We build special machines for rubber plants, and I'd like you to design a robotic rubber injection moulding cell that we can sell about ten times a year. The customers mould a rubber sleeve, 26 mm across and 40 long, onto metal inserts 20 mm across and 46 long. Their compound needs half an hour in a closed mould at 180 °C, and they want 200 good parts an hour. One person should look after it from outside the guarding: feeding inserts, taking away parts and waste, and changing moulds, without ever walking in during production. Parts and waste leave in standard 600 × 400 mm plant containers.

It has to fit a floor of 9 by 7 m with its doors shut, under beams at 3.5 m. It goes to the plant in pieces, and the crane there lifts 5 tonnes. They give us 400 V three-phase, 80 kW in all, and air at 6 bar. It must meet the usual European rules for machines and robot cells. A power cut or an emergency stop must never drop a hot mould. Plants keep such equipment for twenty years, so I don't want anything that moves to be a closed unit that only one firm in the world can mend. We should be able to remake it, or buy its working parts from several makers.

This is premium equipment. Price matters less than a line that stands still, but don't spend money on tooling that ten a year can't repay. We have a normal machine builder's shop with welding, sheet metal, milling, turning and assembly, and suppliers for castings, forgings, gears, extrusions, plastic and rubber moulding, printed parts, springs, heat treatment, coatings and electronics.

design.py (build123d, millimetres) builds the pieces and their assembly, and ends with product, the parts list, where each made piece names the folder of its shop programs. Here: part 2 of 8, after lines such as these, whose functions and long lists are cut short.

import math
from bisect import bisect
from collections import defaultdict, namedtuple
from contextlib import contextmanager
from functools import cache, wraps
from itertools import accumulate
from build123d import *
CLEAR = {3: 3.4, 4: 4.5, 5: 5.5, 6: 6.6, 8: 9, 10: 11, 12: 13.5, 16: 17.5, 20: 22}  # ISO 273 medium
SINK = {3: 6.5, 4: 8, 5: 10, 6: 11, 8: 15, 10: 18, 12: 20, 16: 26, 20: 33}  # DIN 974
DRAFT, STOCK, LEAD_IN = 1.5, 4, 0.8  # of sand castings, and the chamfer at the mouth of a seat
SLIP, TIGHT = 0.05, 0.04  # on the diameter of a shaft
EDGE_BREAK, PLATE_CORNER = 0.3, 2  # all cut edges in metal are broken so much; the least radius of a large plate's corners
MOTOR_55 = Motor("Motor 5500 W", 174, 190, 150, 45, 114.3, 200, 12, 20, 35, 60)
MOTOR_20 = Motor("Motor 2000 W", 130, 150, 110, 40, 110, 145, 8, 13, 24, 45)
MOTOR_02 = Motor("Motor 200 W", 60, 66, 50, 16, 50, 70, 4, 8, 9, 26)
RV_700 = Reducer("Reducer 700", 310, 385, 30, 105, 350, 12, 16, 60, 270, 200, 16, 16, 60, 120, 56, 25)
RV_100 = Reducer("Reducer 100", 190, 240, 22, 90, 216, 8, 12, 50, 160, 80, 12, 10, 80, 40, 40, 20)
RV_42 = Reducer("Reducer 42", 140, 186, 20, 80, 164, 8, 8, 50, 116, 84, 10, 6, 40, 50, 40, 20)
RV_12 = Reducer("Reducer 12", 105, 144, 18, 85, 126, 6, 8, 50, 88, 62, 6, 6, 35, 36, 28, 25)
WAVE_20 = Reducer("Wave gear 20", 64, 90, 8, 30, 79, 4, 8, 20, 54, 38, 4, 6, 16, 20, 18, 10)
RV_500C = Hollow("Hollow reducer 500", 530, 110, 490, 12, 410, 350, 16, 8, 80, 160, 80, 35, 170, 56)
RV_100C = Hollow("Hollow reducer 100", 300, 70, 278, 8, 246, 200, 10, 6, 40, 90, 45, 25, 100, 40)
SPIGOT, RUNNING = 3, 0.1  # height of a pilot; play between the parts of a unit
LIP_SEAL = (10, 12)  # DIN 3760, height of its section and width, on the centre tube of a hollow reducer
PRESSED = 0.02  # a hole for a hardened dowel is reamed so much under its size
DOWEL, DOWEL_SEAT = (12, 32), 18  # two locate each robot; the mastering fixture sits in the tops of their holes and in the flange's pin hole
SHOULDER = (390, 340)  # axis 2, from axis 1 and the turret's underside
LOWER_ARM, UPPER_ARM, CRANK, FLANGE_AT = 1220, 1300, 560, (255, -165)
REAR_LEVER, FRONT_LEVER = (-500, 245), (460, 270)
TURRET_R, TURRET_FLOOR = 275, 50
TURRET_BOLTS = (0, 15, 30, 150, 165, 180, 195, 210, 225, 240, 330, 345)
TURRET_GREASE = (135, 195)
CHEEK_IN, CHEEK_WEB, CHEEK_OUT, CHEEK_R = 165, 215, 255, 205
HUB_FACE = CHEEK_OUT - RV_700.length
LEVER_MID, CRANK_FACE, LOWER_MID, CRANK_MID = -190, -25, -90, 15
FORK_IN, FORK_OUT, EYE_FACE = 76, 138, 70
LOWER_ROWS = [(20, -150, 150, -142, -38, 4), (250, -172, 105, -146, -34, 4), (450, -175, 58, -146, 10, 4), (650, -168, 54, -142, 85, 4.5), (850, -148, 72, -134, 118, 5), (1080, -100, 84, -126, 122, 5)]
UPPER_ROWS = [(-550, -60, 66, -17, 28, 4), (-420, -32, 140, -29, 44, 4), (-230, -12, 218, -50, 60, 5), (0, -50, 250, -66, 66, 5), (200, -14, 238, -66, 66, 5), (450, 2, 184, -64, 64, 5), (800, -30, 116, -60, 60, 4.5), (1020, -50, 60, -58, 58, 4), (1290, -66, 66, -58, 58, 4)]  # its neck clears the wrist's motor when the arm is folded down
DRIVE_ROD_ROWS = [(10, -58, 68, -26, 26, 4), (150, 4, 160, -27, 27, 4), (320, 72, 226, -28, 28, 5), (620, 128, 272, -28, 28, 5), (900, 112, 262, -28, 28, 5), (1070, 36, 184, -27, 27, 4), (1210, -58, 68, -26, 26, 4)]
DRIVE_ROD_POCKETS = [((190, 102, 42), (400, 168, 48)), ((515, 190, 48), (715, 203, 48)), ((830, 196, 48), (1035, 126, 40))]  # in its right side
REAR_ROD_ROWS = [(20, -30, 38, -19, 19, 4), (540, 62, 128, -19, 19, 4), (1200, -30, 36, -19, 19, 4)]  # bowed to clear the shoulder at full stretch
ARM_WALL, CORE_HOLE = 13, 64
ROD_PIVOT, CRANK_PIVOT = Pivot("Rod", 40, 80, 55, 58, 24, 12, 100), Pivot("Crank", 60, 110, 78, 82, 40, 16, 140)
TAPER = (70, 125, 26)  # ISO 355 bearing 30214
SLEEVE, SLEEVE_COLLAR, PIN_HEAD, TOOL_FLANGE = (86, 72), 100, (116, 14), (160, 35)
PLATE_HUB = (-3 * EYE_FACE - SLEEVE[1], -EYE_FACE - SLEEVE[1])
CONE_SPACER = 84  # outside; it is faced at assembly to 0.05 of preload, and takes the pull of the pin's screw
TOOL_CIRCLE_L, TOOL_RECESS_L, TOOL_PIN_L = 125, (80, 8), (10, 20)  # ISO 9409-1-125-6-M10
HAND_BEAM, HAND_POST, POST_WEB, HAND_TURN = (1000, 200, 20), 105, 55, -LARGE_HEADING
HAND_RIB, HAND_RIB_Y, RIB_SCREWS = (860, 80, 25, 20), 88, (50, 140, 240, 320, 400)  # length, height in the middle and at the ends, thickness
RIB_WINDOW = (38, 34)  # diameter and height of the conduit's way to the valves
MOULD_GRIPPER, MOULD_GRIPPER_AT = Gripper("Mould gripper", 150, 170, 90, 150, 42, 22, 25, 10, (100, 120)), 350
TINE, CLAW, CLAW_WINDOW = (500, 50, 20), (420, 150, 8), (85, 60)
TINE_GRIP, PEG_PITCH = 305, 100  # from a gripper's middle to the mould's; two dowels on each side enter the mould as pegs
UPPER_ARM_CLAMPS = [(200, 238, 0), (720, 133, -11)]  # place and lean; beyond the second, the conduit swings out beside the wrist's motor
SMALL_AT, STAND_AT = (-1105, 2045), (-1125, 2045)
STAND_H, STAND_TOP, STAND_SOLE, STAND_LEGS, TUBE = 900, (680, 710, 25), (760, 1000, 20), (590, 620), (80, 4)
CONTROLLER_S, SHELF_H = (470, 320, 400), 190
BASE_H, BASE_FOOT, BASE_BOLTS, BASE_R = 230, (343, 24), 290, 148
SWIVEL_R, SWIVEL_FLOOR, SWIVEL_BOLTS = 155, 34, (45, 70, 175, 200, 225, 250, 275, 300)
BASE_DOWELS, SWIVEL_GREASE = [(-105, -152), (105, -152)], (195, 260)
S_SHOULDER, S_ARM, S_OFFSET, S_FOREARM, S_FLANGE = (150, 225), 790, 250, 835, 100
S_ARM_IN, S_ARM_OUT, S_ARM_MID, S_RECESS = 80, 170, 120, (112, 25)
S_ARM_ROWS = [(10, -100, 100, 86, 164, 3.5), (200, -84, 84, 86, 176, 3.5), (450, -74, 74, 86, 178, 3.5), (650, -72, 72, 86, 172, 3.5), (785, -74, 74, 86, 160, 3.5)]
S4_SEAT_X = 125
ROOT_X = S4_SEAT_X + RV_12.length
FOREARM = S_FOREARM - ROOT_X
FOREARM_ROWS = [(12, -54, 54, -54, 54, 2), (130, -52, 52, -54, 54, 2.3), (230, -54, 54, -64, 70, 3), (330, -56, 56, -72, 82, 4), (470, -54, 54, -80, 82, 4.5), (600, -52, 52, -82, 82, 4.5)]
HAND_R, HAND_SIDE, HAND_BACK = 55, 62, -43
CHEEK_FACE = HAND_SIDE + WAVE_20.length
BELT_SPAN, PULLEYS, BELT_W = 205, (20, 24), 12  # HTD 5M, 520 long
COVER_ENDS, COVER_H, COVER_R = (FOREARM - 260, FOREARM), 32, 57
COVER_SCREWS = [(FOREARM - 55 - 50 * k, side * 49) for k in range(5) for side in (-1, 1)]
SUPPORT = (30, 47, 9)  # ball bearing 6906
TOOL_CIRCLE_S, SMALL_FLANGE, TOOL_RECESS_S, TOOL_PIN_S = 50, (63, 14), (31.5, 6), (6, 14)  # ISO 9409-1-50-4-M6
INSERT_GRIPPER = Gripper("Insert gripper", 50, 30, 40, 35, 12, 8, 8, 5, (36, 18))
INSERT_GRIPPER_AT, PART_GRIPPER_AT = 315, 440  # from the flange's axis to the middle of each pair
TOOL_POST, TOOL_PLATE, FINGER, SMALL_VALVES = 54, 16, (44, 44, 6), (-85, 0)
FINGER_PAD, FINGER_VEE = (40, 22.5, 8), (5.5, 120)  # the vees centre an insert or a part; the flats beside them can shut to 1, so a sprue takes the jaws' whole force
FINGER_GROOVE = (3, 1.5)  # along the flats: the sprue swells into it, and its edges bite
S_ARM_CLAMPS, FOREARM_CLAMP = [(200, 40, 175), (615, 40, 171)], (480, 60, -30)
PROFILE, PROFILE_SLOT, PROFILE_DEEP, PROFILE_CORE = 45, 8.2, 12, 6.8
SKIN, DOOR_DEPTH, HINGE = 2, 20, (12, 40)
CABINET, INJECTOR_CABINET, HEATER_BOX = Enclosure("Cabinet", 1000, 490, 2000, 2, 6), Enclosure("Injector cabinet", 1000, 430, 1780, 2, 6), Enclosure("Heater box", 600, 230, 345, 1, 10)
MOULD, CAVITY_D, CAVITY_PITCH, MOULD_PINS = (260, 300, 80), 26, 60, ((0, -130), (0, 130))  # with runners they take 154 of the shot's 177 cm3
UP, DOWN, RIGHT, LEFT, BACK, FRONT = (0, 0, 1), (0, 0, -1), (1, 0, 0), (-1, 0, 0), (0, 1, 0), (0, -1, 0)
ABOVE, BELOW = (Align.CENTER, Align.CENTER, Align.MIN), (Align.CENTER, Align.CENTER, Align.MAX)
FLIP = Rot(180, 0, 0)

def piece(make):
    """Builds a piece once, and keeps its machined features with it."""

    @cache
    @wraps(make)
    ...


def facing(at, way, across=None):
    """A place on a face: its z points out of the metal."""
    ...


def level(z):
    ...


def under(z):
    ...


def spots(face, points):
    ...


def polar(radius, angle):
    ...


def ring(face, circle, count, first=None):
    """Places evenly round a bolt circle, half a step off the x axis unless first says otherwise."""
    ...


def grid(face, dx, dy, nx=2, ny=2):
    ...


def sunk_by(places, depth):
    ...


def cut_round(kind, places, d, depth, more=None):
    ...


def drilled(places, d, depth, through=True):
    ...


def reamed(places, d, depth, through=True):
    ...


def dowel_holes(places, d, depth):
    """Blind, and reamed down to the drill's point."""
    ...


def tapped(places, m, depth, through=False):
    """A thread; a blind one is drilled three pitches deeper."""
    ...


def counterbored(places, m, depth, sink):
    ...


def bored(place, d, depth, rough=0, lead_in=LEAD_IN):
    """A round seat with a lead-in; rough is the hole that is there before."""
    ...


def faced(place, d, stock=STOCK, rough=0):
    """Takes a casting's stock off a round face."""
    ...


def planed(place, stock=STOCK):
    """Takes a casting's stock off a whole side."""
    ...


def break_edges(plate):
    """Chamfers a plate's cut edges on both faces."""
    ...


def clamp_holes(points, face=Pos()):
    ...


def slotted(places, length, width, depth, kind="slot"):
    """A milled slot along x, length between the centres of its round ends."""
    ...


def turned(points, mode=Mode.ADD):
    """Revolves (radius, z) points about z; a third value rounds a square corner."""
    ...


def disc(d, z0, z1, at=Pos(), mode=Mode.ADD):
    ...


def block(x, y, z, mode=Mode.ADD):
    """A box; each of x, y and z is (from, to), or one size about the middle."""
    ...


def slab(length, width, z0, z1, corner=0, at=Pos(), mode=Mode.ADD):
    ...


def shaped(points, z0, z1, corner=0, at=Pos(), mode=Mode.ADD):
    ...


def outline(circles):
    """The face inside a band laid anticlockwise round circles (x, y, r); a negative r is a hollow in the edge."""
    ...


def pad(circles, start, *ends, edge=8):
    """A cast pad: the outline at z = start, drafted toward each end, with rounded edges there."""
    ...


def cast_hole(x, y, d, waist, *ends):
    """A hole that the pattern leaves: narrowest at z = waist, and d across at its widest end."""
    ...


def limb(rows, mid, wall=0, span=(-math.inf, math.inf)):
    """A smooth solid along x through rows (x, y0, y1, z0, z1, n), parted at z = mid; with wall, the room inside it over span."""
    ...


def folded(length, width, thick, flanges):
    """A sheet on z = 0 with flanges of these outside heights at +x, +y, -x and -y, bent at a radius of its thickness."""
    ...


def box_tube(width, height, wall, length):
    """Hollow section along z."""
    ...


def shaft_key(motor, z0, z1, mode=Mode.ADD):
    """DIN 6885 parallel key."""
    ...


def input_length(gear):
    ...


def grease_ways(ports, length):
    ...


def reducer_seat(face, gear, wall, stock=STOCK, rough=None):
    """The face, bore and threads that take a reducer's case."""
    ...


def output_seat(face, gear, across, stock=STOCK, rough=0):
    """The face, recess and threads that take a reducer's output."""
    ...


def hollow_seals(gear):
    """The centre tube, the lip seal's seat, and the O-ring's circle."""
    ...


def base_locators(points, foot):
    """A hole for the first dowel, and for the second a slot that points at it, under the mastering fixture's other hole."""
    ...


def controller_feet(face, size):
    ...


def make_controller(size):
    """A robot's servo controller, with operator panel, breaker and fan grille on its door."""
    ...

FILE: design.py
@piece
def make_controller_door(size):
    width, depth, height = size
    with BuildPart() as door:
        block(width, (-depth / 2, 20 - depth / 2), (6, height))
        add(make_controller(size), mode=Mode.SUBTRACT)
        for vent in grid(facing((90 - width / 2, -depth / 2, 0.22 * height), FRONT), 12, 0, 10, 1):
            slab(5, 36, -6, 0, 2, vent, Mode.SUBTRACT)
    return door.part


def pin_seat(face, pivot, across, wall):
    """A blind seat for a stub pin, with the thread of its screw behind it."""
    faced(face, across)
    bored(face, pivot.bore, pivot.seat)
    tapped([face * level(-pivot.seat)], pivot.m, wall - pivot.seat, through=True)


def flat_base(plan, floor, reach):
    """A turret's floor, cast on edge: both faces are drafted from the parting."""
    fall = reach * math.tan(math.radians(DRAFT))
    low, high = -fall - 1.2 + 20, floor - 20 + 2
    with BuildPart() as base:
        add(pad([(-2 * reach, low, 20), (2 * reach, low, 20), (2 * reach, high, 20), (-2 * reach, high, 20)], 0, -reach - 5, reach + 5, edge=0))
        extrude(Plane.XZ * outline(plan), 2 * floor, both=True, mode=Mode.INTERSECT)
    return base.part


TURRET_UP = facing((0, 0, 0), BACK)
L1_MOTOR = TURRET_UP * Pos(*polar(RV_500C.offset, -90), TURRET_FLOOR) * Rot(0, 0, 90)
HORN = (SHOULDER[0] + REAR_LEVER[0], SHOULDER[1] + REAR_LEVER[1])
CHEEK = [(130, 60, 45), (310, 55, 40), (*SHOULDER, CHEEK_R - 6)]


@cache
def turret_skin():
    with BuildPart() as skin:
        add(flat_base([(0, 0, TURRET_R), (310, -165, 60), (310, 165, 60)], TURRET_FLOOR + 2, TURRET_R))
        block(1000, (-STOCK - 1, -20), 1000, Mode.SUBTRACT)
        add(pad([(172, 60, 45), *CHEEK[1:]], CHEEK_IN, CHEEK_WEB))
        add(pad([*CHEEK, (*HORN, 52), (20, 300, -90)], -CHEEK_IN, 4 - CHEEK_WEB))
        add(pad([(*HORN, ROD_PIVOT.eye)], -CHEEK_IN, -CHEEK_WEB - STOCK, edge=4))
        for side in (-1, 1):
            add(pad([(*SHOULDER, CHEEK_R)], side * CHEEK_IN, side * (CHEEK_OUT + STOCK)))
            add(cast_hole(*SHOULDER, RV_700.body - 8, side * CHEEK_IN, side * (CHEEK_OUT + STOCK)), mode=Mode.SUBTRACT)
    return skin.part


def floor_ports(gear, floor, angles):
    """Grease inlet and outlet of a first axis."""
    return spots(TURRET_UP * level(floor), [polar(0.8 * gear.offset, a) for a in angles])


def turret_floor(gear, motor, motor_face, floor, angles, grease):
    """The faces and holes of a turret's floor: on its reducer, under its motor and round the harness."""
    planed(TURRET_UP * FLIP, 12)
    bored(TURRET_UP * FLIP, gear.out + 12, SPIGOT + 1)
    bored(TURRET_UP * under(SPIGOT + 1), hollow_seals(gear)[1], LIP_SEAL[1])
    bored(TURRET_UP * under(SPIGOT + 1 + LIP_SEAL[1]), gear.bore, floor + 8 - LIP_SEAL[1])
    bored(motor_face * under(SPIGOT + 1 - floor), gear.gear + 4, floor + 8, lead_in=0)
    faced(motor_face, 1.38 * motor.side, 11, gear.gear)
    bored(motor_face, motor.pilot, SPIGOT + 1, gear.gear)
    tapped(ring(motor_face, motor.circle, 4), motor.m, 2 * motor.m)
    counterbored(spots(TURRET_UP * level(floor + 11), [polar(gear.circle / 2, a) for a in angles]), gear.m, floor + 11, 11)
    cut_round("sink", sunk_by(floor_ports(gear, floor, grease), -11), SINK[gear.m], 11)
    grease_ways(floor_ports(gear, floor, grease), floor - SPIGOT)


@piece
def make_turret():
    with BuildPart() as turret:
        add(turret_skin())
        turret_floor(RV_500C, MOTOR_55, L1_MOTOR, TURRET_FLOOR, TURRET_BOLTS, TURRET_GREASE)
        sinks = [place * FLIP for place in spots(TURRET_UP, [polar(RV_500C.circle / 2, a) for a in TURRET_BOLTS])]  # for the fixture's screws
        drilled(sinks, 18, 16, through=False)
        with Locations(*(place * level(-16) for place in sinks)):
            Cone(0, 9, 5.4, align=BELOW, mode=Mode.SUBTRACT)
        for side, way in ((-1, DOWN), (1, UP)):
            cheek = facing((*SHOULDER, side * CHEEK_OUT), way)
            drilled(ring(cheek, RV_700.circle, 8), CLEAR[16], CHEEK_OUT - CHEEK_IN)  # for the fixture, and to drive the reducer out
            reducer_seat(cheek, RV_700, CHEEK_OUT - CHEEK_IN + 1)
        clamp_holes([(150, 80), (180, 190), (310, 75)])
        pin_seat(facing((*HORN, -CHEEK_WEB), DOWN), ROD_PIVOT, 120, CHEEK_WEB - CHEEK_IN)
    return turret.part


@cache
def lower_arm_skin():
    with BuildPart() as skin:
        add(limb(LOWER_ROWS, LOWER_MID))
        add(pad([(0, 0, 162)], LOWER_MID, -HUB_FACE - STOCK, -32, edge=10))
        add(pad([(LOWER_ARM - 150, -8, 104), (LOWER_ARM, 0, 100)], LOWER_MID, 4 - FORK_OUT, FORK_OUT - 4, edge=18))
        add(pad([(LOWER_ARM, 0, 72)], LOWER_MID, -FORK_OUT - STOCK, FORK_OUT + STOCK, edge=3))
        add(cast_hole(0, 0, 260, LOWER_MID + 1, -30), mode=Mode.SUBTRACT)
    return skin.part


@cache
def lower_arm_room():
    """The hollow, open into the fork and through two core holes on the right."""
    with BuildPart() as room:
        add(limb(LOWER_ROWS, LOWER_MID, ARM_WALL, (100, 1010)))
        disc(320, -200, 200, mode=Mode.SUBTRACT)
        add(pad([(880, -200, 40), (LOWER_ARM + 130, -150, 40), (LOWER_ARM + 130, 150, 40), (950, 130, 40)], LOWER_MID, FORK_IN, edge=10) & Solid.make_box(2000, 800, 400, Plane(origin=(0, -400, -FORK_IN))))
        for x, y, top in ((330, -45, 30), (620, -58, 140)):
            add(pad([(x, y, CORE_HOLE / 2 + 6)], LOWER_MID, top, edge=0))
    return room.part


@piece
def make_lower_arm():
    with BuildPart() as arm:
        add(lower_arm_skin())
        add(lower_arm_room(), mode=Mode.SUBTRACT)
        output_seat(under(-HUB_FACE), RV_700, 330)
        clamp_holes([(240, -110), (240, 40), (800, -80), (800, -10)])
        for side, way in ((-1, DOWN), (1, UP)):
            lug = facing((LOWER_ARM, 0, side * FORK_OUT), way)
            faced(lug, 150)
            bored(lug, SLEEVE[0], FORK_OUT - FORK_IN + 1)
    return arm.part


@cache
def crank_skin():
    with BuildPart() as skin:
        add(pad([(0, 0, 125), (CRANK, 0, 66)], CRANK_MID, CRANK_FACE + 6, 41, edge=12))
        add(pad([(0, 0, 150)], CRANK_MID, CRANK_FACE + 2, HUB_FACE + STOCK))
        add(pad([(CRANK, 0, 74)], CRANK_MID, CRANK_FACE - STOCK, 45, edge=5))
        for start, end in ((CRANK_FACE, 2), (45, 26)):
            add(pad([(240, 0, 68), (425, 0, 48)], start, end), mode=Mode.SUBTRACT)
    return skin.part


@cache
def crank_room():
    return pad([(0, 0, 116)], CRANK_MID, HUB_FACE - 50, CRANK_FACE - 50)


@piece
def make_crank():
    with BuildPart() as crank:
        add(crank_skin())
        add(crank_room(), mode=Mode.SUBTRACT)
        clamp_holes([(225, -45), (225, 45), (430, -25), (430, 25)])
        output_seat(level(HUB_FACE), RV_700, 310)
        pin_seat(facing((CRANK, 0, CRANK_FACE), DOWN), CRANK_PIVOT, 160, 45 - CRANK_FACE)
    return crank.part


@cache
def upper_arm_skin():
    with BuildPart() as skin:
        add(limb(UPPER_ROWS, 0))
        add(pad([(-CRANK, 0, 80)], 0, CRANK_FACE - STOCK, 45, edge=5))
        add(cast_hole(-CRANK, 0, CRANK_PIVOT.bore - 10, -1, CRANK_FACE - STOCK), mode=Mode.SUBTRACT)
        for x, r in ((0, 100), (UPPER_ARM, 86)):
            add(pad([(x, 0, r)], 0, -EYE_FACE - STOCK, EYE_FACE + STOCK, edge=4))
            add(cast_hole(x, 0, TAPER[1] - 14, 0, -EYE_FACE - STOCK, EYE_FACE + STOCK), mode=Mode.SUBTRACT)
    return skin.part


@cache
def upper_arm_room():
    with BuildPart() as room:
        add(limb(UPPER_ROWS, 0, ARM_WALL))
        block((85 - CRANK, UPPER_ARM - 88), 600, 200, Mode.INTERSECT)
        slab(176, 300, -90, 90, 60, Pos(0, -62), Mode.SUBTRACT)
        for x, y in ((-200, 110), (250, 112), (650, 66), (1040, 4)):
            add(pad([(x, y, CORE_HOLE / 2)], 5, 115, edge=0))
    return room.part


def taper_seats(x, faces):
    """Two seats for taper roller bearings, back to back."""
    for z, way in zip(faces, (DOWN, UP)):
        faced(facing((x, 0, z), way), 210, rough=100)
        bored(facing((x, 0, z), way), TAPER[1], TAPER[2], 100)


L_CLAMPS = [Pos(x, y) * Rot(0, 0, lean) * facing((0, 0, 0), BACK) for x, y, lean in UPPER_ARM_CLAMPS]


@piece
def make_upper_arm():
    with BuildPart() as arm:
        add(upper_arm_skin())
        add(upper_arm_room(), mode=Mode.SUBTRACT)
        clamp_holes([(-360, 60), (-130, 170), (160, 60), (1120, 10)])
        for x in (0, UPPER_ARM):
            taper_seats(x, (-EYE_FACE, EYE_FACE))
        pin_seat(facing((-CRANK, 0, CRANK_FACE), DOWN), CRANK_PIVOT, 170, 45 - CRANK_FACE)
        tapped(sunk_by(L_CLAMPS, -3), 8, ARM_WALL + 7, through=True)
    return arm.part


@cache
def elbow_plate_skin():
    with BuildPart() as skin:
        add(pad([(0, 0, 88), (*FRONT_LEVER, 52), (-10, 660, -500), (*REAR_LEVER, 52)], LEVER_MID, 4 - CHEEK_WEB, -CHEEK_IN - 4))
        for x, y in (FRONT_LEVER, REAR_LEVER):
            add(pad([(x, y, ROD_PIVOT.eye)], LEVER_MID, -CHEEK_WEB - STOCK, -CHEEK_IN, edge=4))
            add(pad([(0.32 * x, 0.32 * y + 16, 56), (0.78 * x, 0.78 * y + 4, 36)], -CHEEK_WEB, LEVER_MID - 4, edge=6), mode=Mode.SUBTRACT)
        add(pad([(0, 0, 94)], LEVER_MID, PLATE_HUB[0] - STOCK, PLATE_HUB[1] + STOCK))
        add(cast_hole(0, 0, TAPER[1] - 14, LEVER_MID, PLATE_HUB[0] - STOCK, PLATE_HUB[1] + STOCK), mode=Mode.SUBTRACT)
    return skin.part


@piece
def make_elbow_plate():
    with BuildPart() as plate:
        add(elbow_plate_skin())
        taper_seats(0, PLATE_HUB)
        clamp_holes([(k * x, k * y + 10) for x, y in (FRONT_LEVER, REAR_LEVER) for k in (0.3, 0.75)])
        for lever in (FRONT_LEVER, REAR_LEVER):
            pin_seat(facing((*lever, -CHEEK_WEB), DOWN), ROD_PIVOT, 120, CHEEK_WEB - CHEEK_IN)
    return plate.part


def rod_skin(shank, length, pivot):
    half = pivot.width / 2 - 3 + STOCK
    with BuildPart() as skin:
        add(shank)
        for x in (0, length):
            add(pad([(x, 0, pivot.eye)], 0, -half, half, edge=4))
            add(cast_hole(x, 0, pivot.outside - 18, 0, -half, half), mode=Mode.SUBTRACT)
    return skin.part


@cache
def drive_rod_skin():
    with BuildPart() as shank:
        add(limb(DRIVE_ROD_ROWS, 0))
        for pocket in DRIVE_ROD_POCKETS:
            add(pad(pocket, 32, 1, edge=6), mode=Mode.SUBTRACT)
    return rod_skin(shank.part, LOWER_ARM, CRANK_PIVOT)


@cache
def rear_rod_skin():
    return rod_skin(limb(REAR_ROD_ROWS, 0), LOWER_ARM, ROD_PIVOT)


@cache
def front_rod_skin():
    return rod_skin(pad([(0, 0, 33), (UPPER_ARM, 0, 33)], 0, -19, 19), UPPER_ARM, ROD_PIVOT)


@piece
def make_rod(skin, length, pivot, bow):
    """A link with a bearing seat and its shoulder in each eye."""
    half = pivot.width / 2 - 3
    with BuildPart() as rod:
        add(skin())
        clamp_holes([(0.15 * length, 0.52 * bow), (length / 2, bow), (0.85 * length, 0.52 * bow)])
        for x in (0, length):
            eye = facing((x, 0, -half), DOWN)
            faced(eye, 2 * pivot.eye + 4)
            faced(Pos(x, 0, half), 2 * pivot.eye + 4)
            bored(eye, pivot.outside - 10, 2 * half + 1, pivot.outside - 24, 0)
            bored(eye, pivot.outside, 2 * half - 4, pivot.outside - 10)
    return rod.part


L4_SEAT = facing((FLANGE_AT[0], FLANGE_AT[1] + TOOL_FLANGE[1] + RV_42.length, 0), BACK)


@cache
def wrist_skin():
    x, top = FLANGE_AT[0], L4_SEAT.position.Y + 10
    with BuildPart() as skin:
        add(pad([(100, top - 45, 20), (x + 105, top - 45, 20), (x + 105, top - 20, 20), (100, top - 20, 20)], LEVER_MID, 135, edge=0))
        extrude(Plane.XZ * outline([(60, -240, 10), (x + 130, -240, 10), (x, 0, 122), (60, 112, 10)]), 200, both=True, mode=Mode.INTERSECT)
        add(pad([(0, 0, 82), (115, top - 36, 26)], LEVER_MID, FORK_OUT - 4, edge=10))
        add(pad([(0, 0, 86), (100, top - 45, 24), (x + 105, top - 45, 24), (*FRONT_LEVER, 52)], LEVER_MID, 4 - CHEEK_WEB, -CHEEK_IN - 4))
        add(pad([(*FRONT_LEVER, ROD_PIVOT.eye)], LEVER_MID, -CHEEK_WEB - STOCK, -CHEEK_IN, edge=4))
        add(pad([(0, 0, 70)], LEVER_MID, -CHEEK_WEB - STOCK, FORK_OUT + STOCK, edge=3))
        add(pad([(165, 25, 38), (315, 15, 32), (365, 175, 28)], -CHEEK_WEB, LEVER_MID - 4, edge=6), mode=Mode.SUBTRACT)
    return skin.part


@cache
def wrist_room():
    """The gap of the fork and the hole for its pin."""
    with BuildPart() as room:
        add(pad([(-130, -110, 20), (10, -10, 100), (90, 110, 20), (-130, 110, 20)], LEVER_MID, FORK_IN, edge=0))
        block(800, 800, (-400, -FORK_IN), Mode.SUBTRACT)
        add(pad([(0, 0, PIN_HEAD[0] / 2)], LEVER_MID, -CHEEK_WEB - 50, -FORK_OUT - STOCK, edge=0))
        add(pad([(88, -52, 20)], -60, LEVER_MID + 25, edge=6))
        add(pad([(0, 0, SLEEVE[0] / 2 - 2)], LEVER_MID, FORK_OUT + 40, edge=0))
    return room.part


@piece
def make_wrist():
    with BuildPart() as wrist:
        add(wrist_skin())
        add(wrist_room(), mode=Mode.SUBTRACT)
        faced(under(-CHEEK_WEB), 150)
        bored(under(-CHEEK_WEB), PIN_HEAD[0] + 8, CHEEK_WEB - FORK_OUT, 80)
        bored(under(-FORK_OUT), SLEEVE[0], FORK_OUT - FORK_IN + 1, 66)
        faced(level(FORK_OUT), 150)
        bored(level(FORK_OUT), SLEEVE[0], FORK_OUT - FORK_IN + 1, 66)
        pin_seat(facing((*FRONT_LEVER, -CHEEK_WEB), DOWN), ROD_PIVOT, 120, CHEEK_WEB - CHEEK_IN)
        clamp_holes([(160, 30), (320, 20), (360, 165), (240, 70)])
        clamp_holes([(-130, -85), (-130, 85), (80, 115), (-80, 115)], L4_SEAT)
        reducer_seat(L4_SEAT, RV_42, 58, 10, 0)
    return wrist.part


@piece
def make_taper_ring(outer):
    """The outer ring's back is on z = 0."""
    bore, outside, width = TAPER[0] / 2, TAPER[1] / 2, TAPER[2]
    with BuildPart() as race:
        if outer:
            turned([(outside - 14, 0), (outside, 0), (outside, width - 5), (outside - 4, width - 5)])
        else:
            turned([(bore, 0), (outside - 14 - RUNNING / 2, 0), (outside - 4 - RUNNING / 2, width - 5), (outside - 4, width - 5 + RUNNING), (outside - 2, width - 5 + RUNNING), (outside - 2, width - 3), (bore + 12, width), (bore, width)])
    return race.part


@piece
def make_pivot_ring(pivot, outer):
    """Two rows of rollers, back to back."""
    r, middle = pivot.outside / 2, pivot.width / 2 + 2
    with BuildPart() as race:
        if outer:
            disc(2 * r, 7, pivot.width - 3)
            disc(2 * r - 18 + RUNNING, 0, pivot.width, mode=Mode.SUBTRACT)
            disc(2 * r - 9 + RUNNING, middle - 14 - RUNNING / 2, middle + 14 + RUNNING / 2, mode=Mode.SUBTRACT)
        else:
            disc(2 * r - 18, 0, pivot.width)
            disc(2 * r - 9, middle - 14, middle + 14)
            disc(pivot.bore, 0, pivot.width, mode=Mode.SUBTRACT)
    return race.part


@piece
def make_wrist_cap():
    """A ring on its spigot grips the bore."""
    r = PIN_HEAD[0] / 2 + 4.1
    with BuildPart() as cap:
        turned([(0, 8), (r + 4, 8), (r + 7, 5), (r + 7, 0), (r, 0), (r, -1), (r - 1, -1), (r - 1, -7), (r, -7), (r, -11), (r - 1, -12), (0, -12)])
    return cap.part


@piece
def make_stub_pin(pivot):
    """Its head clamps the bearing's inner ring; z = 0 is under the head."""
    r, head, end, high = (pivot.bore - 0.02) / 2, pivot.outside / 2 + 2, 0.5 - pivot.width - pivot.seat, pivot.m + 2
    with BuildPart() as pin:
        turned([(0, high), (head - 2, high), (head, high - 2), (head, 0), (r, 0), (r, end + 1), (r - 1, end), (0, end)])
        counterbored([level(high)], pivot.m, high - end, pivot.m)
    return pin.part


@piece
def make_fork_pin(length):
    """It slides through cones, spacers and sleeves, which its screw then clamps."""
    r, (head, high) = (TAPER[0] - 0.03) / 2, PIN_HEAD
    with BuildPart() as pin:
        turned([(0, high), (head / 2 - 2, high), (head / 2, high - 2), (head / 2, 2), (SLEEVE[0] / 2, 2), (SLEEVE[0] / 2, 0), (r, 0), (r, 1.5 - length), (r - 1, 0.5 - length), (0, 0.5 - length)])
        tapped([under(0.5 - length)], 16, 36)
    return pin.part


@piece
def make_pin_cap():
    head, high = PIN_HEAD
    with BuildPart() as cap:
        turned([(0, high), (head / 2 - 2, high), (head / 2, high - 2), (head / 2, 0), (0, 0)])
        drilled([level(high)], CLEAR[16], high)
    return cap.part


@piece
def make_fork_sleeve():
    """Pressed into a fork's lug as far as its collar."""
    inner, outer, collar, seat, length = TAPER[0] / 2, (SLEEVE[0] + SLIP) / 2, SLEEVE_COLLAR / 2, FORK_OUT - EYE_FACE, SLEEVE[1]
    with BuildPart() as sleeve:
        turned([(inner, 0), (outer - 1, 0), (outer, 1), (outer, seat), (collar, seat), (collar, length), (inner + 1, length), (inner, length - 1)])
    return sleeve.part


@piece
def make_cone_spacer():
    inner, outer, length = (TAPER[0] + 0.2) / 2, CONE_SPACER / 2, 2 * (EYE_FACE - TAPER[2])
    with BuildPart() as spacer:
        turned([(inner, 0), (outer, 0), (outer, length), (inner + 1, length), (inner, length - 1)])
    return spacer.part


def flange_blank(d, thick, recess, gear):
    """A disc with a recess for the tool below, and a recess and threads for the reducer's output above."""
    low, deep, high, floor = recess[0] / 2, recess[1], gear.pilot / 2, SPIGOT + 1.5
    turned([(0, deep), (low, deep), (low, 0.5), (low + 0.5, 0), (d / 2 - 1, 0), (d / 2, 1), (d / 2, thick - 1), (d / 2 - 1, thick), (high + 0.5, thick), (high, thick - 0.5), (high, thick - floor), (0, thick - floor)])
    tapped(ring(level(thick), gear.out_circle, gear.out_count), gear.out_m, 2 * gear.out_m)


FLANGE_PIN_L, BEAM_PINS = Pos(0, TOOL_CIRCLE_L / 2), [(-35, 0), (35, 0)]


@piece
def make_tool_flange():
    """ISO 9409-1-125-6-M10 on z = 0."""
    d, thick = TOOL_FLANGE
    with BuildPart() as flange:
        flange_blank(d, thick, TOOL_RECESS_L, RV_42)
        tapped(ring(under(0), TOOL_CIRCLE_L, 6, 0), 10, 20)
        dowel_holes([FLANGE_PIN_L * FLIP], TOOL_PIN_L[0], TOOL_PIN_L[1] / 2 + 2)
    return flange.part


@piece
def make_hand_post():
    r, pilot, (pin, length) = TOOL_FLANGE[0] / 2 - 6, (TOOL_RECESS_L[0] - SLIP) / 2, TOOL_PIN_L
    with BuildPart() as post:
        turned([(0, 0), (r, 0), (r, HAND_POST), (pilot, HAND_POST), (pilot, HAND_POST + 5), (pilot - 1, HAND_POST + 6), (0, HAND_POST + 6)])
        counterbored(ring(under(0), TOOL_CIRCLE_L, 6, 0), 10, HAND_POST, HAND_POST - POST_WEB)
        tapped(ring(under(0), TOOL_CIRCLE_L, 6), 10, 24)
        dowel_holes([FLANGE_PIN_L * level(HAND_POST), *spots(under(0), BEAM_PINS)], pin - PRESSED, length / 2)
    return post.part


HAND_VALVES = (-190, 0)
SHIELD_AT = facing((-MOULD_GRIPPER_AT - 90, 0, HAND_BEAM[2] / 2), LEFT)


def rib_screws(face):
    return spots(face, [(side * x, 0) for side in (-1, 1) for x in RIB_SCREWS])


@piece
def make_hand_beam():
    length, width, thick = HAND_BEAM
    with BuildPart() as beam:
        slab(length - 120, width, 0, thick, 8)
        for side in (-1, 1):
            counterbored(rib_screws(Pos(0, side * HAND_RIB_Y) * FLIP), 8, thick, 9)
        drilled(ring(level(thick), TOOL_CIRCLE_L, 6), CLEAR[10], thick)
        reamed(spots(level(thick), BEAM_PINS), TOOL_PIN_L[0], thick)
        for side in (-1, 1):
            drilled(grid(Pos(side * MOULD_GRIPPER_AT, 0, thick), *MOULD_GRIPPER.holes), CLEAR[10], thick)
        tapped(valve_feet(Pos(*HAND_VALVES, thick)), 5, thick, through=True)
        tapped(grid(SHIELD_AT, 140, 0, 2, 1), 6, 16)
    return beam.part


@piece
def make_hand_rib():
    """Two stand on the beam by their edge y = 0, and make a channel of it."""
    length, middle, end, thick = HAND_RIB
    with BuildPart() as rib:
        with BuildSketch():
            with BuildLine():
                Polyline((-length / 2, end), (-length / 2, 0), (length / 2, 0), (length / 2, end))
                ThreePointArc((length / 2, end), (0, middle), (-length / 2, end))
            make_face()
            with Locations((HAND_VALVES[0], RIB_WINDOW[1])):
                Circle(RIB_WINDOW[0] / 2, mode=Mode.SUBTRACT)
        extrude(amount=thick)
        tapped(rib_screws(facing((0, 0, thick / 2), FRONT)), 8, 16)
    return rib.part


@piece
def make_heat_shield():
    with BuildPart() as shield:
        slab(320, 170, 0, 6, 8, Pos(0, -60))
        drilled(grid(level(6), 140, 0, 2, 1), CLEAR[6], 6)
    return shield.part


def valve_feet(face):
    return grid(face, 0, 90, 1, 2)


@piece
def make_valve_island():
    with BuildPart() as island:
        block(70, 104, (0, 10))
        block(70, 76, (10, 28))
        for y in (-27, -9, 9, 27):
            block(62, (y - 8, y + 8), (28, 58))
        drilled(valve_feet(level(10)), CLEAR[5], 10)
    return island.part


def jaw_rods(gripper):
    return [facing((x * gripper.length, 0, -gripper.height / 2), BACK) for x in (-0.33, 0.11)]


def jaw_holes(gripper, out=0):
    return grid(facing((0, gripper.open + out, -gripper.height / 2), BACK), 0.6 * gripper.length, 0, 2, 1)


@piece
def make_gripper_body(gripper):
    with BuildPart() as body:
        block(gripper.length, gripper.width, (-gripper.height, 0))
        chamfer(body.edges().filter_by(Axis.Y), gripper.m / 2)
        for turn in (0, 180):
            for rod in jaw_rods(gripper):
                disc(gripper.rod + RUNNING, -gripper.width, gripper.width, Rot(0, 0, turn) * rod, Mode.SUBTRACT)
        tapped(grid(Pos(), *gripper.holes), gripper.m, 2.2 * gripper.m)
    return body.part


@piece
def make_gripper_jaw(gripper):
    with BuildPart() as jaw:
        block(gripper.length, (gripper.open - gripper.jaw, gripper.open), (4 - gripper.height, -4))
        for rod in jaw_rods(gripper):
            disc(gripper.rod, gripper.stroke - gripper.width / 2, gripper.open - gripper.jaw, rod)
        tapped(jaw_holes(gripper), gripper.m, gripper.jaw - 1, through=True)
    return jaw.part


def tine_pegs(face):
    return spots(face, [(TINE_GRIP - PEG_PITCH, 0), (TINE_GRIP, 0)])


def claw_screws(face):
    return spots(face, [(TINE_GRIP - 1.5 * PEG_PITCH, 0), (TINE_GRIP - PEG_PITCH / 2, 0)])


@piece
def make_tine(length):
    """It lies in the groove of a mould's lower half and carries it; its pegs keep the mould from sliding off."""
    _, height, thick = TINE
    with BuildPart() as tine:
        shaped([(-70, -height / 2), (length - 100, -height / 2), (length - 70, -10), (length - 70, 10), (length - 100, height / 2), (-70, height / 2)], 0, thick, 5)
        drilled(grid(level(thick), 0.6 * MOULD_GRIPPER.length, 0, 2, 1), CLEAR[10], thick)
        reamed(tine_pegs(level(thick)), DOWEL[0] - PRESSED, thick)
        if length == CLAW[0]:
            tapped(claw_screws(level(thick)), 10, thick, through=True)
    return tine.part


@piece
def make_claw():
    """The open frame on each bar of the second hand; it stands beside the mould's upper half."""
    length, height, thick = CLAW
    middle = Pos(length / 2 + 15, (height - TINE[1]) / 2)
    with BuildPart() as claw:
        slab(length - 170, height, 0, thick, 6, middle)
        for window in grid(middle * Pos(0, 18), CLAW_WINDOW[0] + 25, 0, 2, 1):
            slab(*CLAW_WINDOW, 0, thick, 10, window, Mode.SUBTRACT)
        drilled(claw_screws(level(thick)), CLEAR[10], thick)
    return claw.part


# ======================================================================== Small robot


@piece
def make_frame_tube(length):
    with BuildPart() as tube:
        box_tube(TUBE[0], TUBE[0], TUBE[1], length)
        drilled([facing((0, TUBE[0] / 2, length / 2), BACK)], 6, TUBE[1])  # vent for welding
    return tube.part


@piece
def make_stand_sole():
    length, width, thick = STAND_SOLE
    with BuildPart() as sole:
        slab(length, width, 0, thick, 50)
        slab(length - 320, width - 520, 0, thick, 40, mode=Mode.SUBTRACT)
        drilled(grid(level(thick), length / 2 - 60, width - 110, 3, 2), 22, thick)
    return sole.part


@piece
def make_stand_shelf():
    with BuildPart() as shelf:
        slab(STAND_LEGS[0] - TUBE[0] - 10, STAND_LEGS[1] + TUBE[0] + 40, 0, 12, 5)
        tapped(controller_feet(Pos(0, -170, 12), CONTROLLER_S), 8, 12, through=True)
    return shelf.part


@piece
def make_stand_apron():
    """Carries the shelf, and takes a fork lift's tines."""
    high = SHELF_H - STAND_SOLE[2]
    with BuildPart() as apron:
        slab(STAND_LEGS[0] - TUBE[0] - 10, high, 0, 10)
        for side in (-1, 1):
            slab(180, 70, 0, 10, 10, Pos(side * 125, -10), Mode.SUBTRACT)
    return apron.part

@piece
def make_stand_top():
    length, width, thick = STAND_TOP
    with BuildPart() as top:
        slab(length, width, 0, thick, 6)
        break_edges(top)
        base = Pos(SMALL_AT[0] - STAND_AT[0], SMALL_AT[1] - STAND_AT[1], thick)
        tapped(grid(base, BASE_BOLTS, BASE_BOLTS), 16, thick, through=True)
        reamed(spots(base, BASE_DOWELS), DOWEL[0] - PRESSED, thick)
    return top.part


@cache
def base_skin():
    corner = BASE_FOOT[0] / 2 - 26
    with BuildPart() as skin:
        add(pad([(corner, corner, 26), (-corner, corner, 26), (-corner, -corner, 26), (corner, -corner, 26)], -STOCK, BASE_FOOT[1], edge=4))
        add(pad([(0, 0, BASE_R + 6)], -STOCK, BASE_H + STOCK))
        add(pad([(-100, 65, 20), (-240, 65, 20), (-240, -65, 20), (-100, -65, 20)], -STOCK, 140))
    return skin.part


@cache
def base_room():
    """The hollow, open below, and the way of the harness through the connector box."""
    with BuildPart() as room:
        add(pad([(0, 0, BASE_R - 8)], -STOCK, BASE_H - 32, -50))
        add(pad([(-100, 52, 20), (-226, 52, 20), (-226, -52, 20), (-100, -52, 20)], -STOCK, 126, -40))
        add(pad([(0, 0, 34)], BASE_H - 50, BASE_H + 40, edge=0))
    return room.part


BASE_INLET = facing((-262, 0, 70), LEFT)


@piece
def make_base():
    with BuildPart() as base:
        add(base_skin())
        add(base_room(), mode=Mode.SUBTRACT)
        planed(under(0))
        output_seat(level(BASE_H), RV_100C, 2 * BASE_R + 10, rough=58)
        counterbored(grid(level(BASE_FOOT[1]), BASE_BOLTS, BASE_BOLTS), 16, BASE_FOOT[1], 2)
        drilled(grid(BASE_INLET, 50, 0, 2, 1), 25, 22)
        base_locators(BASE_DOWELS, BASE_FOOT[1])
    return base.part


S1_MOTOR = TURRET_UP * Pos(*polar(RV_100C.offset, 122), SWIVEL_FLOOR)
S2_SEAT = facing((*S_SHOULDER, S_ARM_IN - RV_100.length), DOWN)


@cache
def swivel_skin():
    seat = S2_SEAT.position.Z
    with BuildPart() as skin:
        add(flat_base([(0, 0, SWIVEL_R), (S1_MOTOR.position.X, S1_MOTOR.position.Z, 86)], SWIVEL_FLOOR + 2, SWIVEL_R + 20))
        block(400, 200, (-SWIVEL_R - 13, -200), Mode.SUBTRACT)
        add(pad([(62, 40, 22), (112, 40, 22), (*S_SHOULDER, 122)], 0, seat + 2, S_ARM_IN - 14, edge=5))
        add(pad([(*S_SHOULDER, 128)], 0, seat - STOCK, S_ARM_IN - 8, edge=5))
        add(cast_hole(*S_SHOULDER, RV_100.body - 8, 0, seat - STOCK, S_ARM_IN), mode=Mode.SUBTRACT)
    return skin.part


@piece
def make_swivel():
    with BuildPart() as swivel:
        add(swivel_skin())
        turret_floor(RV_100C, MOTOR_20, S1_MOTOR, SWIVEL_FLOOR, SWIVEL_BOLTS, SWIVEL_GREASE)
        reducer_seat(S2_SEAT, RV_100, RV_100.length - 7)
    return swivel.part


@cache
def small_arm_skin():
    with BuildPart() as skin:
        add(limb(S_ARM_ROWS, S_ARM_MID))
        for x, r in ((0, 114), (S_ARM, 84)):
            add(pad([(x, 0, r)], S_ARM_MID, S_ARM_OUT, edge=24))
            add(pad([(x, 0, r)], S_ARM_MID, S_ARM_IN - STOCK, edge=4))
        add(cast_hole(0, 0, S_RECESS[0] - 2 * STOCK, S_ARM_OUT - S_RECESS[1] + STOCK, S_ARM_OUT + 5), mode=Mode.SUBTRACT)
    return skin.part


@cache
def small_arm_room():
    with BuildPart() as room:
        add(limb(S_ARM_ROWS, S_ARM_MID, 10, (60, S_ARM)))
        add(pad([(0, 0, 102)], S_ARM_MID, S_ARM_IN + 14, S_ARM_OUT - 12, edge=14))
        for x, d in ((0, 134), (S_ARM, 136)):
            disc(d, 0, 200, Pos(x, 0), Mode.SUBTRACT)
        add(pad([(S_ARM, 0, 73)], S_ARM_MID, S_ARM_IN + 30, edge=4))
        add(pad([(S_ARM, 0, 73)], S_ARM_MID, S_ARM_OUT - 12, edge=14))
        for x in (210, 400, 590):
            add(pad([(x, 0, 28)], S_ARM_MID - 2, S_ARM_IN - 40, edge=0))
    return room.part


S_CLAMPS, FORE_CLAMP = [Pos(at) for at in S_ARM_CLAMPS], facing(FOREARM_CLAMP, BACK)


@piece
def make_small_arm():
    across, deep = S_RECESS
    with BuildPart() as arm:
        add(small_arm_skin())
        add(small_arm_room(), mode=Mode.SUBTRACT)
        output_seat(under(S_ARM_IN), RV_100, 235)
        output_seat(facing((S_ARM, 0, S_ARM_IN), DOWN), RV_42, 175)
        clamp_holes([(x, y) for x in (160, 650) for y in (-36, 36)])
        bored(level(S_ARM_OUT), across, deep)
        drilled(ring(level(S_ARM_OUT - deep), RV_100.out_circle, RV_100.out_count), CLEAR[RV_100.out_m], S_ARM_OUT - deep - S_ARM_IN)
        tapped(sunk_by(S_CLAMPS, -3), 8, 18, through=True)
        tapped(grid(Pos(S_ARM, 0, S_ARM_OUT), 40, 0, 2, 1), 8, 13, through=True)  # for a user's bracket
    return arm.part


S3_SEAT, S4_SEAT = under(S_ARM_IN - RV_42.length), facing((S4_SEAT_X, S_OFFSET, 0), LEFT)


@cache
def elbow_housing_skin():
    x0, x1 = S4_SEAT_X - STOCK + 12, ROOT_X - 18
    with BuildPart() as skin:
        add(pad([(x0, 90, 14), (x1, 90, 14), (x1, S_OFFSET + 66, 14), (x0, S_OFFSET + 66, 14)], 0, -74, 74, edge=10))
        add(pad([(0, 0, 104), (150, 80, 50), (150, 130, 30), (-50, 105, 45)], 0, -STOCK, edge=2))
        add(pad([(0, 0, 104), (150, 80, 50), (150, 130, 30), (-50, 105, 45)], 0, S_ARM_IN - 8, edge=14))
        add(cast_hole(0, 0, RV_42.body - 8, 0, -STOCK, S_ARM_IN), mode=Mode.SUBTRACT)
    return skin.part


@cache
def elbow_housing_room():
    """The bore for the roll axis, and a pocket in the back."""
    with BuildPart() as room:
        disc(RV_12.body - 2 * STOCK, 0, 300, facing((0, S_OFFSET, 0), RIGHT))
        add(Pos(0, S_OFFSET) * drafted_ends(S4_SEAT_X - 45, ROOT_X + 35), mode=Mode.INTERSECT)
        add(pad([(70, 92, 22), (120, 62, 22), (164, 84, 22), (164, 160, 22), (156, 160, 21), (115, 150, -18)], 0, -110, S_ARM_IN - 22, edge=6))
        add(pad([(112, 10, 15), (132, 62, 19)], 0, -40, S_ARM_IN - 24, edge=6))
        add(pad([(-55, 115, 18), (70, 124, 16)], 0, -40, S_ARM_IN - 24, edge=6))
    return room.part


@piece
def make_elbow_housing():
    with BuildPart() as housing:
        add(elbow_housing_skin())
        add(elbow_housing_room(), mode=Mode.SUBTRACT)
        reducer_seat(S3_SEAT, RV_42, RV_42.length - 7)
        faced(S4_SEAT, RV_12.flange + 12, 8)
        bored(S4_SEAT, RV_12.body, RV_12.length - 2, RV_12.body - 16)
        tapped(ring(S4_SEAT, RV_12.circle, RV_12.count), RV_12.m, 2.5 * RV_12.m)
    return housing.part


def drafted_ends(x0, x1):
    """Trims what is round about x to ends that leave the sand."""
    return pad([(x0 + 10, -90, 10), (x1 - 10, -90, 10), (x1 - 10, 90, 10), (x0 + 10, 90, 10)], 0, -70, 70, edge=0)


@cache
def forearm_skin():
    with BuildPart() as skin:
        disc(120, -10, 30, facing((0, 0, 0), RIGHT))
        add(drafted_ends(-STOCK - 1, 27), mode=Mode.INTERSECT)
        add(limb(FOREARM_ROWS, 0))
        add(pad([(x, 0, COVER_R + 4) for x in COVER_ENDS], 0, CHEEK_FACE + STOCK, edge=0))
        add(pad([(x, 0, COVER_R + 4) for x in COVER_ENDS], 0, -60, edge=25))
        add(pad([(FOREARM - 90, 0, 58), (FOREARM, 0, 58)], 0, -CHEEK_FACE + 2, edge=12))
        add(pad([(FOREARM, 0, 38)], 0, -CHEEK_FACE - STOCK, edge=2))
    return skin.part


@cache
def forearm_room():
    """The hollow, the motor's window and the gap of the fork."""
    x = FOREARM - BELT_SPAN
    with BuildPart() as room:
        add(limb(FOREARM_ROWS, 0, 8, (50, 480)))
        add(pad([(x + 26, 26, 10), (x - 34, 26, 10), (x - 34, -26, 10), (x + 26, -26, 10)], 5, CHEEK_FACE + 40, edge=0))
        add(pad([(110, 0, 18)], -5, -95, edge=0))
        add(pad([(FOREARM + 80, 80, 20), (FOREARM - 96, 80, 20), (FOREARM - 96, -80, 20), (FOREARM + 80, -80, 20)], 0, -HAND_SIDE - 4, HAND_SIDE + 4, edge=4))
    return room.part


S5_SEAT, S5_MOTOR = Pos(FOREARM, 0, CHEEK_FACE), Pos(FOREARM - BELT_SPAN, 0, CHEEK_FACE)
BELT_PLATE_SCREWS = [(x, y) for x in (-54, 46) for y in (-26, 26)]


@piece
def make_forearm():
    with BuildPart() as forearm:
        add(forearm_skin())
        add(forearm_room(), mode=Mode.SUBTRACT)
        output_seat(facing((0, 0, 0), LEFT), RV_12, 130, STOCK + 2)
        planed(level(CHEEK_FACE))
        clamp_holes([(x, y) for x in (70, 270) for y in (-8, 8)])
        bored(S5_SEAT, WAVE_20.body, WAVE_20.length - 3)
        tapped(ring(S5_SEAT, WAVE_20.circle, WAVE_20.count) + spots(S5_MOTOR, BELT_PLATE_SCREWS) + spots(level(CHEEK_FACE), COVER_SCREWS), 4, 10)
        drilled([facing((FOREARM - 110, 0, -45), RIGHT)], 18, 60)  # for the leads of the last motor
        tapped([FORE_CLAMP * level(3)], 8, 18)
        support = facing((FOREARM, 0, -CHEEK_FACE), DOWN)
        faced(support, 80)
        bored(support, SUPPORT[1] - 5, WAVE_20.length - 3, lead_in=0)
        bored(support, SUPPORT[1], SUPPORT[2] + 5, SUPPORT[1] - 5)
    return forearm.part


@piece
def make_belt_plate():
    with BuildPart() as plate:
        slab(114, 70, 0, 5, 5, Pos(-4, 0))
        bored(level(5), MOTOR_02.pilot, 5, MOTOR_02.pilot - 6, 0.5)
        tapped(ring(level(5), MOTOR_02.circle, 4), 4, 5, through=True)
        drilled(spots(level(5), BELT_PLATE_SCREWS), 5.5, 5)  # play to tension the belt
    return plate.part


@piece
def make_wave_shaft():
    """The wave generator of the pitch axis, with a keyed end for its pulley."""
    with BuildPart() as shaft:
        disc(WAVE_20.gear, -input_length(WAVE_20), -5)
        disc(WAVE_20.gear + 4, *(-WAVE_20.rim - WAVE_20.plate - f * WAVE_20.length for f in (0.5, 0.3)))
        disc(MOTOR_02.shaft, -5, 9)
        shaft_key(MOTOR_02, -5, 9)
    return shaft.part


@piece
def make_wave_cover():
    """Shuts the pitch axis's reducer, and carries its input shaft in sealed ball bearings."""
    top = WAVE_20.rim + SPIGOT
    with BuildPart() as cover:
        disc(WAVE_20.out + RUNNING, WAVE_20.rim - 3.5, top)
        disc(WAVE_20.body - SLIP, top, top + 1.5)
        disc(WAVE_20.gear + SLIP, 0, top + 1.5, mode=Mode.SUBTRACT)
    return cover.part


def pulley_radius(teeth):
    return teeth * 5 / (2 * math.pi) - 0.6


@piece
def make_pulley(teeth):
    with BuildPart() as pulley:
        disc(2 * pulley_radius(teeth), 0, BELT_W + 2)
        disc(MOTOR_02.shaft - TIGHT / 2, 0, BELT_W + 2, mode=Mode.SUBTRACT)
        shaft_key(MOTOR_02, 0, BELT_W + 2, Mode.SUBTRACT)
    return pulley.part


@piece
def make_belt():
    with BuildPart() as belt:
        for thick, mode in ((2, Mode.ADD), (0, Mode.SUBTRACT)):
            extrude(outline([(x, 0, pulley_radius(teeth) + thick) for x, teeth in zip((0, BELT_SPAN), PULLEYS)]), BELT_W, mode=mode)
    return belt.part


@piece
def make_belt_cover():
    with BuildPart() as cover:
        add(pad([(x, 0, COVER_R + 1) for x in COVER_ENDS], 0, COVER_H, edge=7))
        add(pad([(x, 0, COVER_R - 2) for x in COVER_ENDS], 0, COVER_H - 3, edge=4), mode=Mode.SUBTRACT)
        for boss in spots(Pos(), COVER_SCREWS):
            disc(14, 0, COVER_H - 2, boss)
        counterbored(spots(level(COVER_H), COVER_SCREWS), 4, COVER_H, 4)
    return cover.part


S6_SEAT = facing((S_FLANGE - SMALL_FLANGE[1] - WAVE_20.length, 0, 0), LEFT)
HAND_REAR = facing((HAND_BACK, 0, 0), LEFT)


@cache
def wrist_housing_skin():
    nose = S6_SEAT.position.X + WAVE_20.length - 6
    with BuildPart() as skin:
        with BuildSketch():
            Polygon((HAND_BACK - 10, 0), (nose + 10, 0), (nose + 10, HAND_R - 15), (nose - 16, HAND_R), (HAND_BACK - 10, HAND_R), align=None)
        revolve(axis=Axis.X)
        add(drafted_ends(HAND_BACK - STOCK - 1, nose + STOCK + 1), mode=Mode.INTERSECT)
        add(pad([(0, 0, 32)], 0, -HAND_SIDE - STOCK, HAND_SIDE + STOCK, edge=2))
    return skin.part


@cache
def wrist_housing_room():
    with BuildPart() as room:
        disc(WAVE_20.flange - 6, -STOCK - 170, -STOCK, S6_SEAT * FLIP)
        disc(WAVE_20.body - 8, -10, 90, S6_SEAT * FLIP)
        add(drafted_ends(HAND_BACK - 40, S_FLANGE + 20), mode=Mode.INTERSECT)
    return room.part


@piece
def make_wrist_housing():
    with BuildPart() as housing:
        add(wrist_housing_skin())
        add(wrist_housing_room(), mode=Mode.SUBTRACT)
        faced(HAND_REAR, 120, STOCK + 2)
        faced(S6_SEAT * under(6 - WAVE_20.length), 120, STOCK + 2)
        bored(HAND_REAR, WAVE_20.flange + 2, S6_SEAT.position.X - HAND_BACK, WAVE_20.flange - 6)
        bored(S6_SEAT * under(6 - WAVE_20.length), WAVE_20.body, WAVE_20.length - 5, WAVE_20.body - 8)
        tapped(ring(S6_SEAT, WAVE_20.circle, WAVE_20.count), 4, 10)
        tapped(ring(HAND_REAR, 2 * HAND_R - 9, 4), 3, 8)
        output_seat(level(HAND_SIDE), WAVE_20, 70)
        faced(under(-HAND_SIDE), 70)
        bored(under(-HAND_SIDE), SUPPORT[0] - 4, 20)
    return housing.part


@piece
def make_wrist_cover():
    with BuildPart() as cover:
        disc(2 * HAND_R, 0, 14)
        fillet(cover.edges().sort_by(Axis.Z)[-1], 2)
        disc(WAVE_20.flange, 0, 11, mode=Mode.SUBTRACT)
        drilled(ring(level(14), 2 * HAND_R - 9, 4), CLEAR[3], 14)
    return cover.part


@piece
def make_trunnion():
    """Hollow, for the leads of the last motor; z = 0 lies on the wrist housing."""
    seat, journal, length = (SUPPORT[0] - 4 + TIGHT) / 2, (SUPPORT[0] + 0.01) / 2, WAVE_20.length - 3
    with BuildPart() as trunnion:
        turned([(8, -12), (seat - 0.5, -12), (seat, -11.5), (seat, 0), (journal, 0), (journal, length - 0.5), (journal - 0.5, length), (8, length)])
    return trunnion.part


@piece
def make_small_flange():
    """ISO 9409-1-50-4-M6 on z = 0."""
    d, thick = SMALL_FLANGE
    with BuildPart() as flange:
        flange_blank(d, thick, TOOL_RECESS_S, WAVE_20)
        dowel_holes(ring(under(0), TOOL_CIRCLE_S, 1, 0), TOOL_PIN_S[0], TOOL_PIN_S[1] / 2 + 2)
        tapped(ring(level(thick), TOOL_CIRCLE_S, 4), 6, thick, through=True)
    return flange.part


@piece
def make_tool_post():
    r, pilot = SMALL_FLANGE[0] / 2 + 1, (TOOL_RECESS_S[0] - SLIP) / 2
    with BuildPart() as post:
        turned([(0, 0), (r, 0), (r, TOOL_POST), (pilot, TOOL_POST), (pilot, TOOL_POST + 4.5), (pilot - 0.5, TOOL_POST + 5), (0, TOOL_POST + 5)])
        drilled(ring(level(TOOL_POST), TOOL_CIRCLE_S, 4), CLEAR[6], TOOL_POST)
        dowel_holes(ring(level(TOOL_POST), TOOL_CIRCLE_S, 1, 0) + ring(under(0), TOOL_CIRCLE_S, 2, 0), TOOL_PIN_S[0] - PRESSED, TOOL_PIN_S[1] / 2)
    return post.part


# The insert grippers open across their arm, and so along the fence at the turntable
SMALL_GRIPPERS = {
    "insert finger": Pos(INSERT_GRIPPER_AT - CAVITY_PITCH, 0), "second insert finger": Pos(INSERT_GRIPPER_AT + CAVITY_PITCH, 0),
    "part finger": Pos(-CAVITY_PITCH / 2, -PART_GRIPPER_AT), "second part finger": Pos(CAVITY_PITCH / 2, -PART_GRIPPER_AT) * Rot(0, 0, 180),
}


@piece
def make_tool_plate():
    x, y = INSERT_GRIPPER_AT + CAVITY_PITCH + 28, -PART_GRIPPER_AT
    with BuildPart() as plate:
        shaped([(-130, -58), (-35, -58), (-35, y + 60), (-58, y + 20), (-58, y - 20), (58, y - 20), (58, y + 20), (35, y + 60), (35, -35), (x, -28), (x, 28), (-20, 35), (-45, 58), (-130, 58)], 0, TOOL_PLATE, 8)
        slab(30, 130, 0, TOOL_PLATE, 10, Pos(0, y + 115), Mode.SUBTRACT)
        break_edges(plate)
        drilled(ring(level(TOOL_PLATE), TOOL_CIRCLE_S, 4), CLEAR[6], TOOL_PLATE)
        reamed(ring(level(TOOL_PLATE), TOOL_CIRCLE_S, 2, 0), TOOL_PIN_S[0], TOOL_PLATE)
        for at in SMALL_GRIPPERS.values():
            drilled(grid(at * level(TOOL_PLATE), *INSERT_GRIPPER.holes), CLEAR[5], TOOL_PLATE)
        tapped(valve_feet(Pos(*SMALL_VALVES, TOOL_PLATE)), 5, TOOL_PLATE, through=True)
    return plate.part


def pad_screws(face):
    return grid(face, 20, 0, 2, 1)


@piece
def make_finger():
    """Hangs from a jaw; y runs down to its pad."""
    drop, width, thick = FINGER
    side = [(width / 2, -10), (width / 2, 10), (FINGER_PAD[0] / 2, 24), (FINGER_PAD[0] / 2, drop + 6)]
    with BuildPart() as finger:
        shaped(side + [(-x, y) for x, y in reversed(side)], 0, thick, 3)
        drilled(grid(level(thick), 0.6 * INSERT_GRIPPER.length, 0, 2, 1), CLEAR[5], thick)
        drilled(pad_screws(Pos(0, drop, thick)), CLEAR[4], thick)
    return finger.part


@piece
def make_finger_pad():
    """Its back, y = 0, lies on the finger."""
    (width, reach, thick), (deep, angle) = FINGER_PAD, FINGER_VEE
    mouth = deep * math.tan(math.radians(angle / 2))
    with BuildPart() as vee:
        shaped([(-width / 2, 0), (width / 2, 0), (width / 2, reach), (mouth, reach), (0, reach - deep), (-mouth, reach), (-width / 2, reach)], 0, thick, 1)
        tapped(pad_screws(facing((0, 0, thick / 2), FRONT)), 4, 8)
        slotted([facing((0, reach, thick / 2), BACK)], width, *FINGER_GROOVE)
    return vee.part


# ======================================================================== Profiles, enclosures and switchgear


def profile_outline():
    """A square with a T-slot in each side."""
    half, lip, floor = PROFILE / 2, PROFILE_SLOT / 2, PROFILE / 2 - PROFILE_DEEP
    side = [(half, 2 - half), (half, -lip), (half - 4, -lip), (half - 4, -10), (floor + 3, -10), (floor, -7)]
    side += [(x, -y) for x, y in reversed(side)]
    return [(x * c - y * s, x * s + y * c) for c, s in ((1, 0), (0, 1), (-1, 0), (0, -1)) for x, y in side]


@piece
def make_profile(length, holes):
    """holes: (kind, z, way) for a frame screw's head, a thread in a slot's floor, or a thread in the core at an end."""
    with BuildPart() as bar:
        shaped(profile_outline(), 0, length)
        disc(PROFILE_CORE, 0, length, mode=Mode.SUBTRACT)
        for kind, z, way in holes:
            face = facing((0, 0, z), way)
            if kind == "end":
                tapped([face], 8, 22)
            elif kind == "head":
                drilled([face * level(PROFILE / 2)], SINK[8], 5)
                drilled([face * level(PROFILE / 2)], CLEAR[8], PROFILE)
            else:
                tapped([face * level(PROFILE / 2 - PROFILE_DEEP)], 6, PROFILE - 2 * PROFILE_DEEP, through=True)
    return bar.part


@piece
def make_panel(length, width, thick):
    with BuildPart() as panel:
        slab(length, width, 0, thick)
    return panel.part


def box_fixings(face):
    return grid(face, HEATER_BOX.width - 36, HEATER_BOX.height - 110)


@piece
def make_shell(box):
    """Back and sides; y is up."""
    with BuildPart() as shell:
        folded(box.width, box.height - 2 * SKIN, SKIN, (box.depth, 0, box.depth, 0))
        chamfer(shell.edges().filter_by(Axis.Y).group_by(Axis.Z)[-1], EDGE_BREAK)
        if box is HEATER_BOX:
            drilled(box_fixings(level(SKIN)), CLEAR[8], SKIN)
    return shell.part
